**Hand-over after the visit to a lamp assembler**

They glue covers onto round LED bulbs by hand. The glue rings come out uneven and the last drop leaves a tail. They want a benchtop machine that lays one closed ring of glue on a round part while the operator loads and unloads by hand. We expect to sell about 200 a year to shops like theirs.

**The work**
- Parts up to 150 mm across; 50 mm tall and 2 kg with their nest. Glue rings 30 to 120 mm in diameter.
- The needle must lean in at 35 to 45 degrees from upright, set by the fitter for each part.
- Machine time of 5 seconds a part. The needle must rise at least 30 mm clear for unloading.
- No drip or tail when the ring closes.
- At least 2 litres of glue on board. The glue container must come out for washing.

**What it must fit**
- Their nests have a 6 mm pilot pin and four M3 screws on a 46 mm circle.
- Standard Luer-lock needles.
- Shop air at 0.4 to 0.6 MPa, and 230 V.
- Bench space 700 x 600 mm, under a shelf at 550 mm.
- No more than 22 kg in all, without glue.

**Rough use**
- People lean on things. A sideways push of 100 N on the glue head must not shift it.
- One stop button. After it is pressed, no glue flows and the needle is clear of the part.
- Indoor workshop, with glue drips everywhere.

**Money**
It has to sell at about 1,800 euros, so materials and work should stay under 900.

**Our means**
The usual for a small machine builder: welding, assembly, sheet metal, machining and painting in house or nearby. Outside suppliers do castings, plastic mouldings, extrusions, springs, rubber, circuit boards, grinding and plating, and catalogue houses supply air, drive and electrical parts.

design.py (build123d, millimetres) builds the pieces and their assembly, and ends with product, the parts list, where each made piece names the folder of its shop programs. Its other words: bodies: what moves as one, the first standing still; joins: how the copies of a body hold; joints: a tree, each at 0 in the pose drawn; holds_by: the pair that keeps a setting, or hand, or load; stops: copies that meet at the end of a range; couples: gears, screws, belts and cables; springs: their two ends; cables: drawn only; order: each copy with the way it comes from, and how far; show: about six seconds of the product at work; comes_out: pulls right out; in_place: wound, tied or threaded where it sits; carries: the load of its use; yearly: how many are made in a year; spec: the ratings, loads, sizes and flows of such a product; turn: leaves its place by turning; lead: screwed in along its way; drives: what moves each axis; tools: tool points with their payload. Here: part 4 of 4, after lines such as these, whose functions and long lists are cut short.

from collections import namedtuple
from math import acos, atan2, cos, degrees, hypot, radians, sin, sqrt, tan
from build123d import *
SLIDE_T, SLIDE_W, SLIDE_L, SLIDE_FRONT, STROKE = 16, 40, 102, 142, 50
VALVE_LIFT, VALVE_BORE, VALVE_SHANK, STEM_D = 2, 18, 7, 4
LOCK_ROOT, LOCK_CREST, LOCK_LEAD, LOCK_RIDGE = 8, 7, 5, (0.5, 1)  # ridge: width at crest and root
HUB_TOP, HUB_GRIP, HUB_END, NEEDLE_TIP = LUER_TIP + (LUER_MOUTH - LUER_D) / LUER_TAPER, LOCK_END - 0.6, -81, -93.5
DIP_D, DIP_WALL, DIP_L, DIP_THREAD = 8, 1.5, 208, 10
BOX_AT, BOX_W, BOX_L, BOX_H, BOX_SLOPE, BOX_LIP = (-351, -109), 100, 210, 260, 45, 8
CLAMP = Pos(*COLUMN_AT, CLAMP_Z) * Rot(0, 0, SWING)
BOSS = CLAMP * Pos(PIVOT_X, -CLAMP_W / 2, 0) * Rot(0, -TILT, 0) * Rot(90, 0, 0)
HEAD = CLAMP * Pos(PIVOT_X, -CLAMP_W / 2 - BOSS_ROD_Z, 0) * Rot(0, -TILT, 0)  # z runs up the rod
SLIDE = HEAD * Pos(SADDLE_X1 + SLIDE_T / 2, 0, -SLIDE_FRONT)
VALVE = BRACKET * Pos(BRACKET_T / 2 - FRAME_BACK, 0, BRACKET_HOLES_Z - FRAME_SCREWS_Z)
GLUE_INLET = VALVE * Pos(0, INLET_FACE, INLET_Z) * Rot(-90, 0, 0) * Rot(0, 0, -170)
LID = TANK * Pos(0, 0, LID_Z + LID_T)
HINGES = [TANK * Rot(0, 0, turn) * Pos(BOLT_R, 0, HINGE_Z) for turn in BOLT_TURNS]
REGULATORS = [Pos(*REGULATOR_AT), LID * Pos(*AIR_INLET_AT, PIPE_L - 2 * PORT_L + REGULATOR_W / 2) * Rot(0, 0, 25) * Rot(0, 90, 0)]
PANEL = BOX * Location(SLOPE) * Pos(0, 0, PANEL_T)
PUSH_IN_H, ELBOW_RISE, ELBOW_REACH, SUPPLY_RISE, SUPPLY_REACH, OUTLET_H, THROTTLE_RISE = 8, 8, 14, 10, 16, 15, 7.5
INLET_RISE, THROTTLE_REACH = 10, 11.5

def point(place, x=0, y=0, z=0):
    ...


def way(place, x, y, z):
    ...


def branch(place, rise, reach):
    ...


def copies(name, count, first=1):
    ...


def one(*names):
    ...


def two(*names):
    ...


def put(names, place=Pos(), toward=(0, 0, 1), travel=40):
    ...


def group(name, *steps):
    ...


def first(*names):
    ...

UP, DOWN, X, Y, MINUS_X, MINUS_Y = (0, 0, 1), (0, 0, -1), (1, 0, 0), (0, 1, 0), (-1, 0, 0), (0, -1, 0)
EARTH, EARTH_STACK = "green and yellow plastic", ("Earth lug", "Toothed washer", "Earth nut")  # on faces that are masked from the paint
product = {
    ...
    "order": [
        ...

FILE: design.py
        group("valve piston", first("Valve piston-1"), put("Valve piston seal-1", VALVE), put("Shank seal-1", VALVE, DOWN)),
        group("tip", first("Tip adapter-1"), put("Adapter seal-1", VALVE)),
        group("end plate", first("End plate-1"), put(copies("Dowel", 2, 3), VALVE, DOWN)),
        group("valve", first("Valve bracket-1"), put(copies("Dowel", 2, 5), VALVE, X), put("@end plate", VALVE), put(two("Bracket screw"), VALVE), put("Valve frame-1", VALVE, X), put(two("Valve screw"), VALVE, X),
              put("Valve cylinder-1", VALVE), {"put": ["Frame nut-1"], "path": [way(VALVE, *DOWN) * 5, way(VALVE, *X) * 30]},
              put("@fluid body", VALVE, DOWN), {"put": ["Frame nut-2"], "path": [way(VALVE, *UP) * 9, way(VALVE, *X) * 30]},
              put("Valve spring-1", VALVE), put("@valve piston", VALVE), put("Cap seal-1", VALVE), put("Valve cap-1", VALVE),  # the cap holds the piston down for the stem
              put("Stop nut-1", VALVE, X), put("Valve stem-1", VALVE, DOWN, 60), put("Nose cap-1", VALVE, DOWN), put("@tip", VALVE, DOWN),
              {**put("Needle-1", VALVE, DOWN, 10), "lead": LOCK_LEAD, "at": point(VALVE)}, put(["Push-in-5", "Push-in collar-5"], VALVE),
              put(one("Air elbow", "Air elbow collar"), VALVE, Y), put("Glue inlet-1", VALVE, Y)),
        group("rod clamp", first("Rod clamp-1"), put(two("Dowel"), SLIDE, X)),
        group("head", first("Slide body-1", *two("Slide rod")), *[put([f"Throttle-{k}", f"Throttle collar-{k}", f"Throttle needle-{k}"], SLIDE, MINUS_Y) for k in (1, 2)], put("@rod clamp", SLIDE, MINUS_X), put(two("Slide screw"), SLIDE, X),
              put("@valve", SLIDE, DOWN, 60), put(two("Rod screw"), SLIDE, DOWN), put("Head rod-1", SLIDE, UP, 100), put("Rod pinch screw-1", SLIDE, MINUS_Y)),
        group("boss", first("Pivot boss-1"), put(two("Stop pin"), BOSS, DOWN, 60)),
        group("clamp", first("Column clamp-1"), put("@boss", BOSS, travel=50), put("Pivot pinch screw-1", toward=DOWN)),
        put("@clamp", travel=70), put("Drag screw-1", CLAMP, MINUS_Y), put("Column pinch screw-1", CLAMP, X), put("@head", HEAD, DOWN, 90), put("Rod knob-1", BOSS),
        put("Key screw-1", BOSS, DOWN, 60), put("Pivot washer-1", BOSS, DOWN), put("Pivot screw-1", BOSS, DOWN),
        {"put": copies("Tube tie", 5) + one("Pair tie"), "in_place": "tied"},
        group("lid", first("Tank lid-1"), put("Lid gasket-1", toward=DOWN), put(one("Glue outlet", "Glue outlet collar")), put("Dip tube-1", toward=DOWN), put("Relief valve-1"), put(one("Vent cock", "Vent handle")),
              put("Standpipe-1"), put(["Regulator-2", "Gauge-2"]), put("Ring nut-2", REGULATORS[1]), put("Air plug-1")),
        group("tank", first("Tank shell-1"), put("Tank bottom-1", toward=DOWN), *[put(f"Tank lug-{k + 1}", HINGES[k // 2], X) for k in range(8)], put("Glue pot-1", travel=220), put("@lid", travel=220),
              *[step for k, at in enumerate(HINGES, 1) for step in (put(f"Swing bolt-{k}", at, X), put(f"Hinge pin-{k}", at, MINUS_Y), put(f"Hinge clip-{k}", at, X))],
              put(copies("Lid washer", 4)), put(copies("Eye nut", 4))),
        put("@tank", toward=MINUS_X, travel=60),
        group("panel", first("Panel-1"), put("Earth stud-1", PANEL), *[put(f"{part}-3", PANEL, DOWN) for part in EARTH_STACK],
              put(one("Display", "Display glass"), PANEL), put(two("Display screw"), PANEL), put(two("Display nut"), PANEL, DOWN),
              put(copies("Key", 3) + copies("Toggle", 3), PANEL, DOWN), put(copies("Key nut", 3) + copies("Toggle nut", 3), PANEL),
              put("Mains switch-1", PANEL), put("Stop button-1", PANEL), put("Stop button nut-1", PANEL, DOWN)),
        group("cover", first("Box cover-1"), put(two("Clinch nut"), toward=Y, travel=10), put(copies("Clinch nut", 2, 3), toward=MINUS_Y, travel=10),
              put("Earth stud-2", toward=MINUS_X), *[put(f"{part}-4", toward=X) for part in EARTH_STACK]),
        group("near wall", first("Socket end-1"), put(copies("Standoff", 4), toward=MINUS_Y)),
        group("far wall", first("Box end-1"), put(copies("Clinch nut", 2, 7), toward=MINUS_X, travel=110), put("Earth stud-3", toward=Y), *[put(f"{part}-5", toward=MINUS_Y) for part in EARTH_STACK]),
        group("box", first("Box shell-1"), put(copies("Clinch nut", 2, 5), PANEL, DOWN, 20), put("@near wall", toward=MINUS_Y), put(copies("Box foot", 4), toward=DOWN),
              put("Controller board-1", toward=Y, travel=BOX_L), put(copies("Board screw", 4), toward=Y, travel=BOX_L),
              put(one("Coil socket", "Motor socket", "Pedal socket", "Cable gland"), toward=MINUS_Y), put(copies("Socket nut", 3) + one("Gland nut"), toward=Y, travel=BOX_L),
              put(copies("Back screw", 2, 3), toward=X), *[put(two(part), toward=MINUS_X, travel=110) for part in EARTH_STACK],
              put(one("Power supply", "Terminal block"), toward=MINUS_X, travel=110), put("Stepper driver-1", toward=MINUS_X), put(copies("Floor screw", 6), toward=DOWN),
              put("@panel", PANEL), put(two("Panel screw"), PANEL), put("@far wall", toward=Y), put(two("Back screw"), toward=X),  # these two are tightened once the cover is on
              put("@cover", toward=MINUS_X), put(["Cover screw-1", "Cover screw-3"], toward=MINUS_Y), put(["Cover screw-2", "Cover screw-4"], toward=Y),
              put(one("Coil plug", "Motor plug"), toward=MINUS_Y)),
        put("@box", toward=MINUS_X, travel=60), put("Mains plug-1"),
    ],
    "show": [
        {"move": {"height.slide": -25, "height.turn": -4, "tilt": -2}, "seconds": 0.8},
        {"move": {"reach": 12}, "seconds": 0.5},
        {"move": {"slide": STROKE}, "seconds": 0.6},
        {"move": {"valve": VALVE_LIFT}, "seconds": 0.2},
        {"move": {"spindle": 370}, "seconds": 2.2, "steady": True},
        {"move": {"valve": 0, "spindle": 410}, "seconds": 0.3},
        {"move": {"slide": 0}, "seconds": 0.6},
        {"move": {"height.slide": 0, "height.turn": 0, "tilt": 0, "reach": 0}, "seconds": 0.8},
    ],
    "carries": [{"on": ["Fixture disc-1"], "newtons": 20}],
    "spec": {
        "grams": 19300,
        "volts": 230, "watts": 100,
        "loads": [{"in": "Tank shell-1", "bar": 6.6}, {"on": "Valve body-1", "newtons": 100, "way": way(HEAD, *Y)}],  # 6.6 bar: the relief valve at full flow
        "flows": [
            {"of": "glue", "bar": 5, "in": point(branch(GLUE_INLET, INLET_RISE, ELBOW_REACH), z=-1), "out": point(VALVE, z=NEEDLE_TIP + 1), "open": {"valve": VALVE_LIFT}, "shut": {"valve": 0}, "bore": 0.6},
            {"of": "glue", "bar": 5, "in": point(LID, z=1 - DIP_L), "out": point(LID, z=OUTLET_H - 1), "bore": 4},
        ],
    },
}
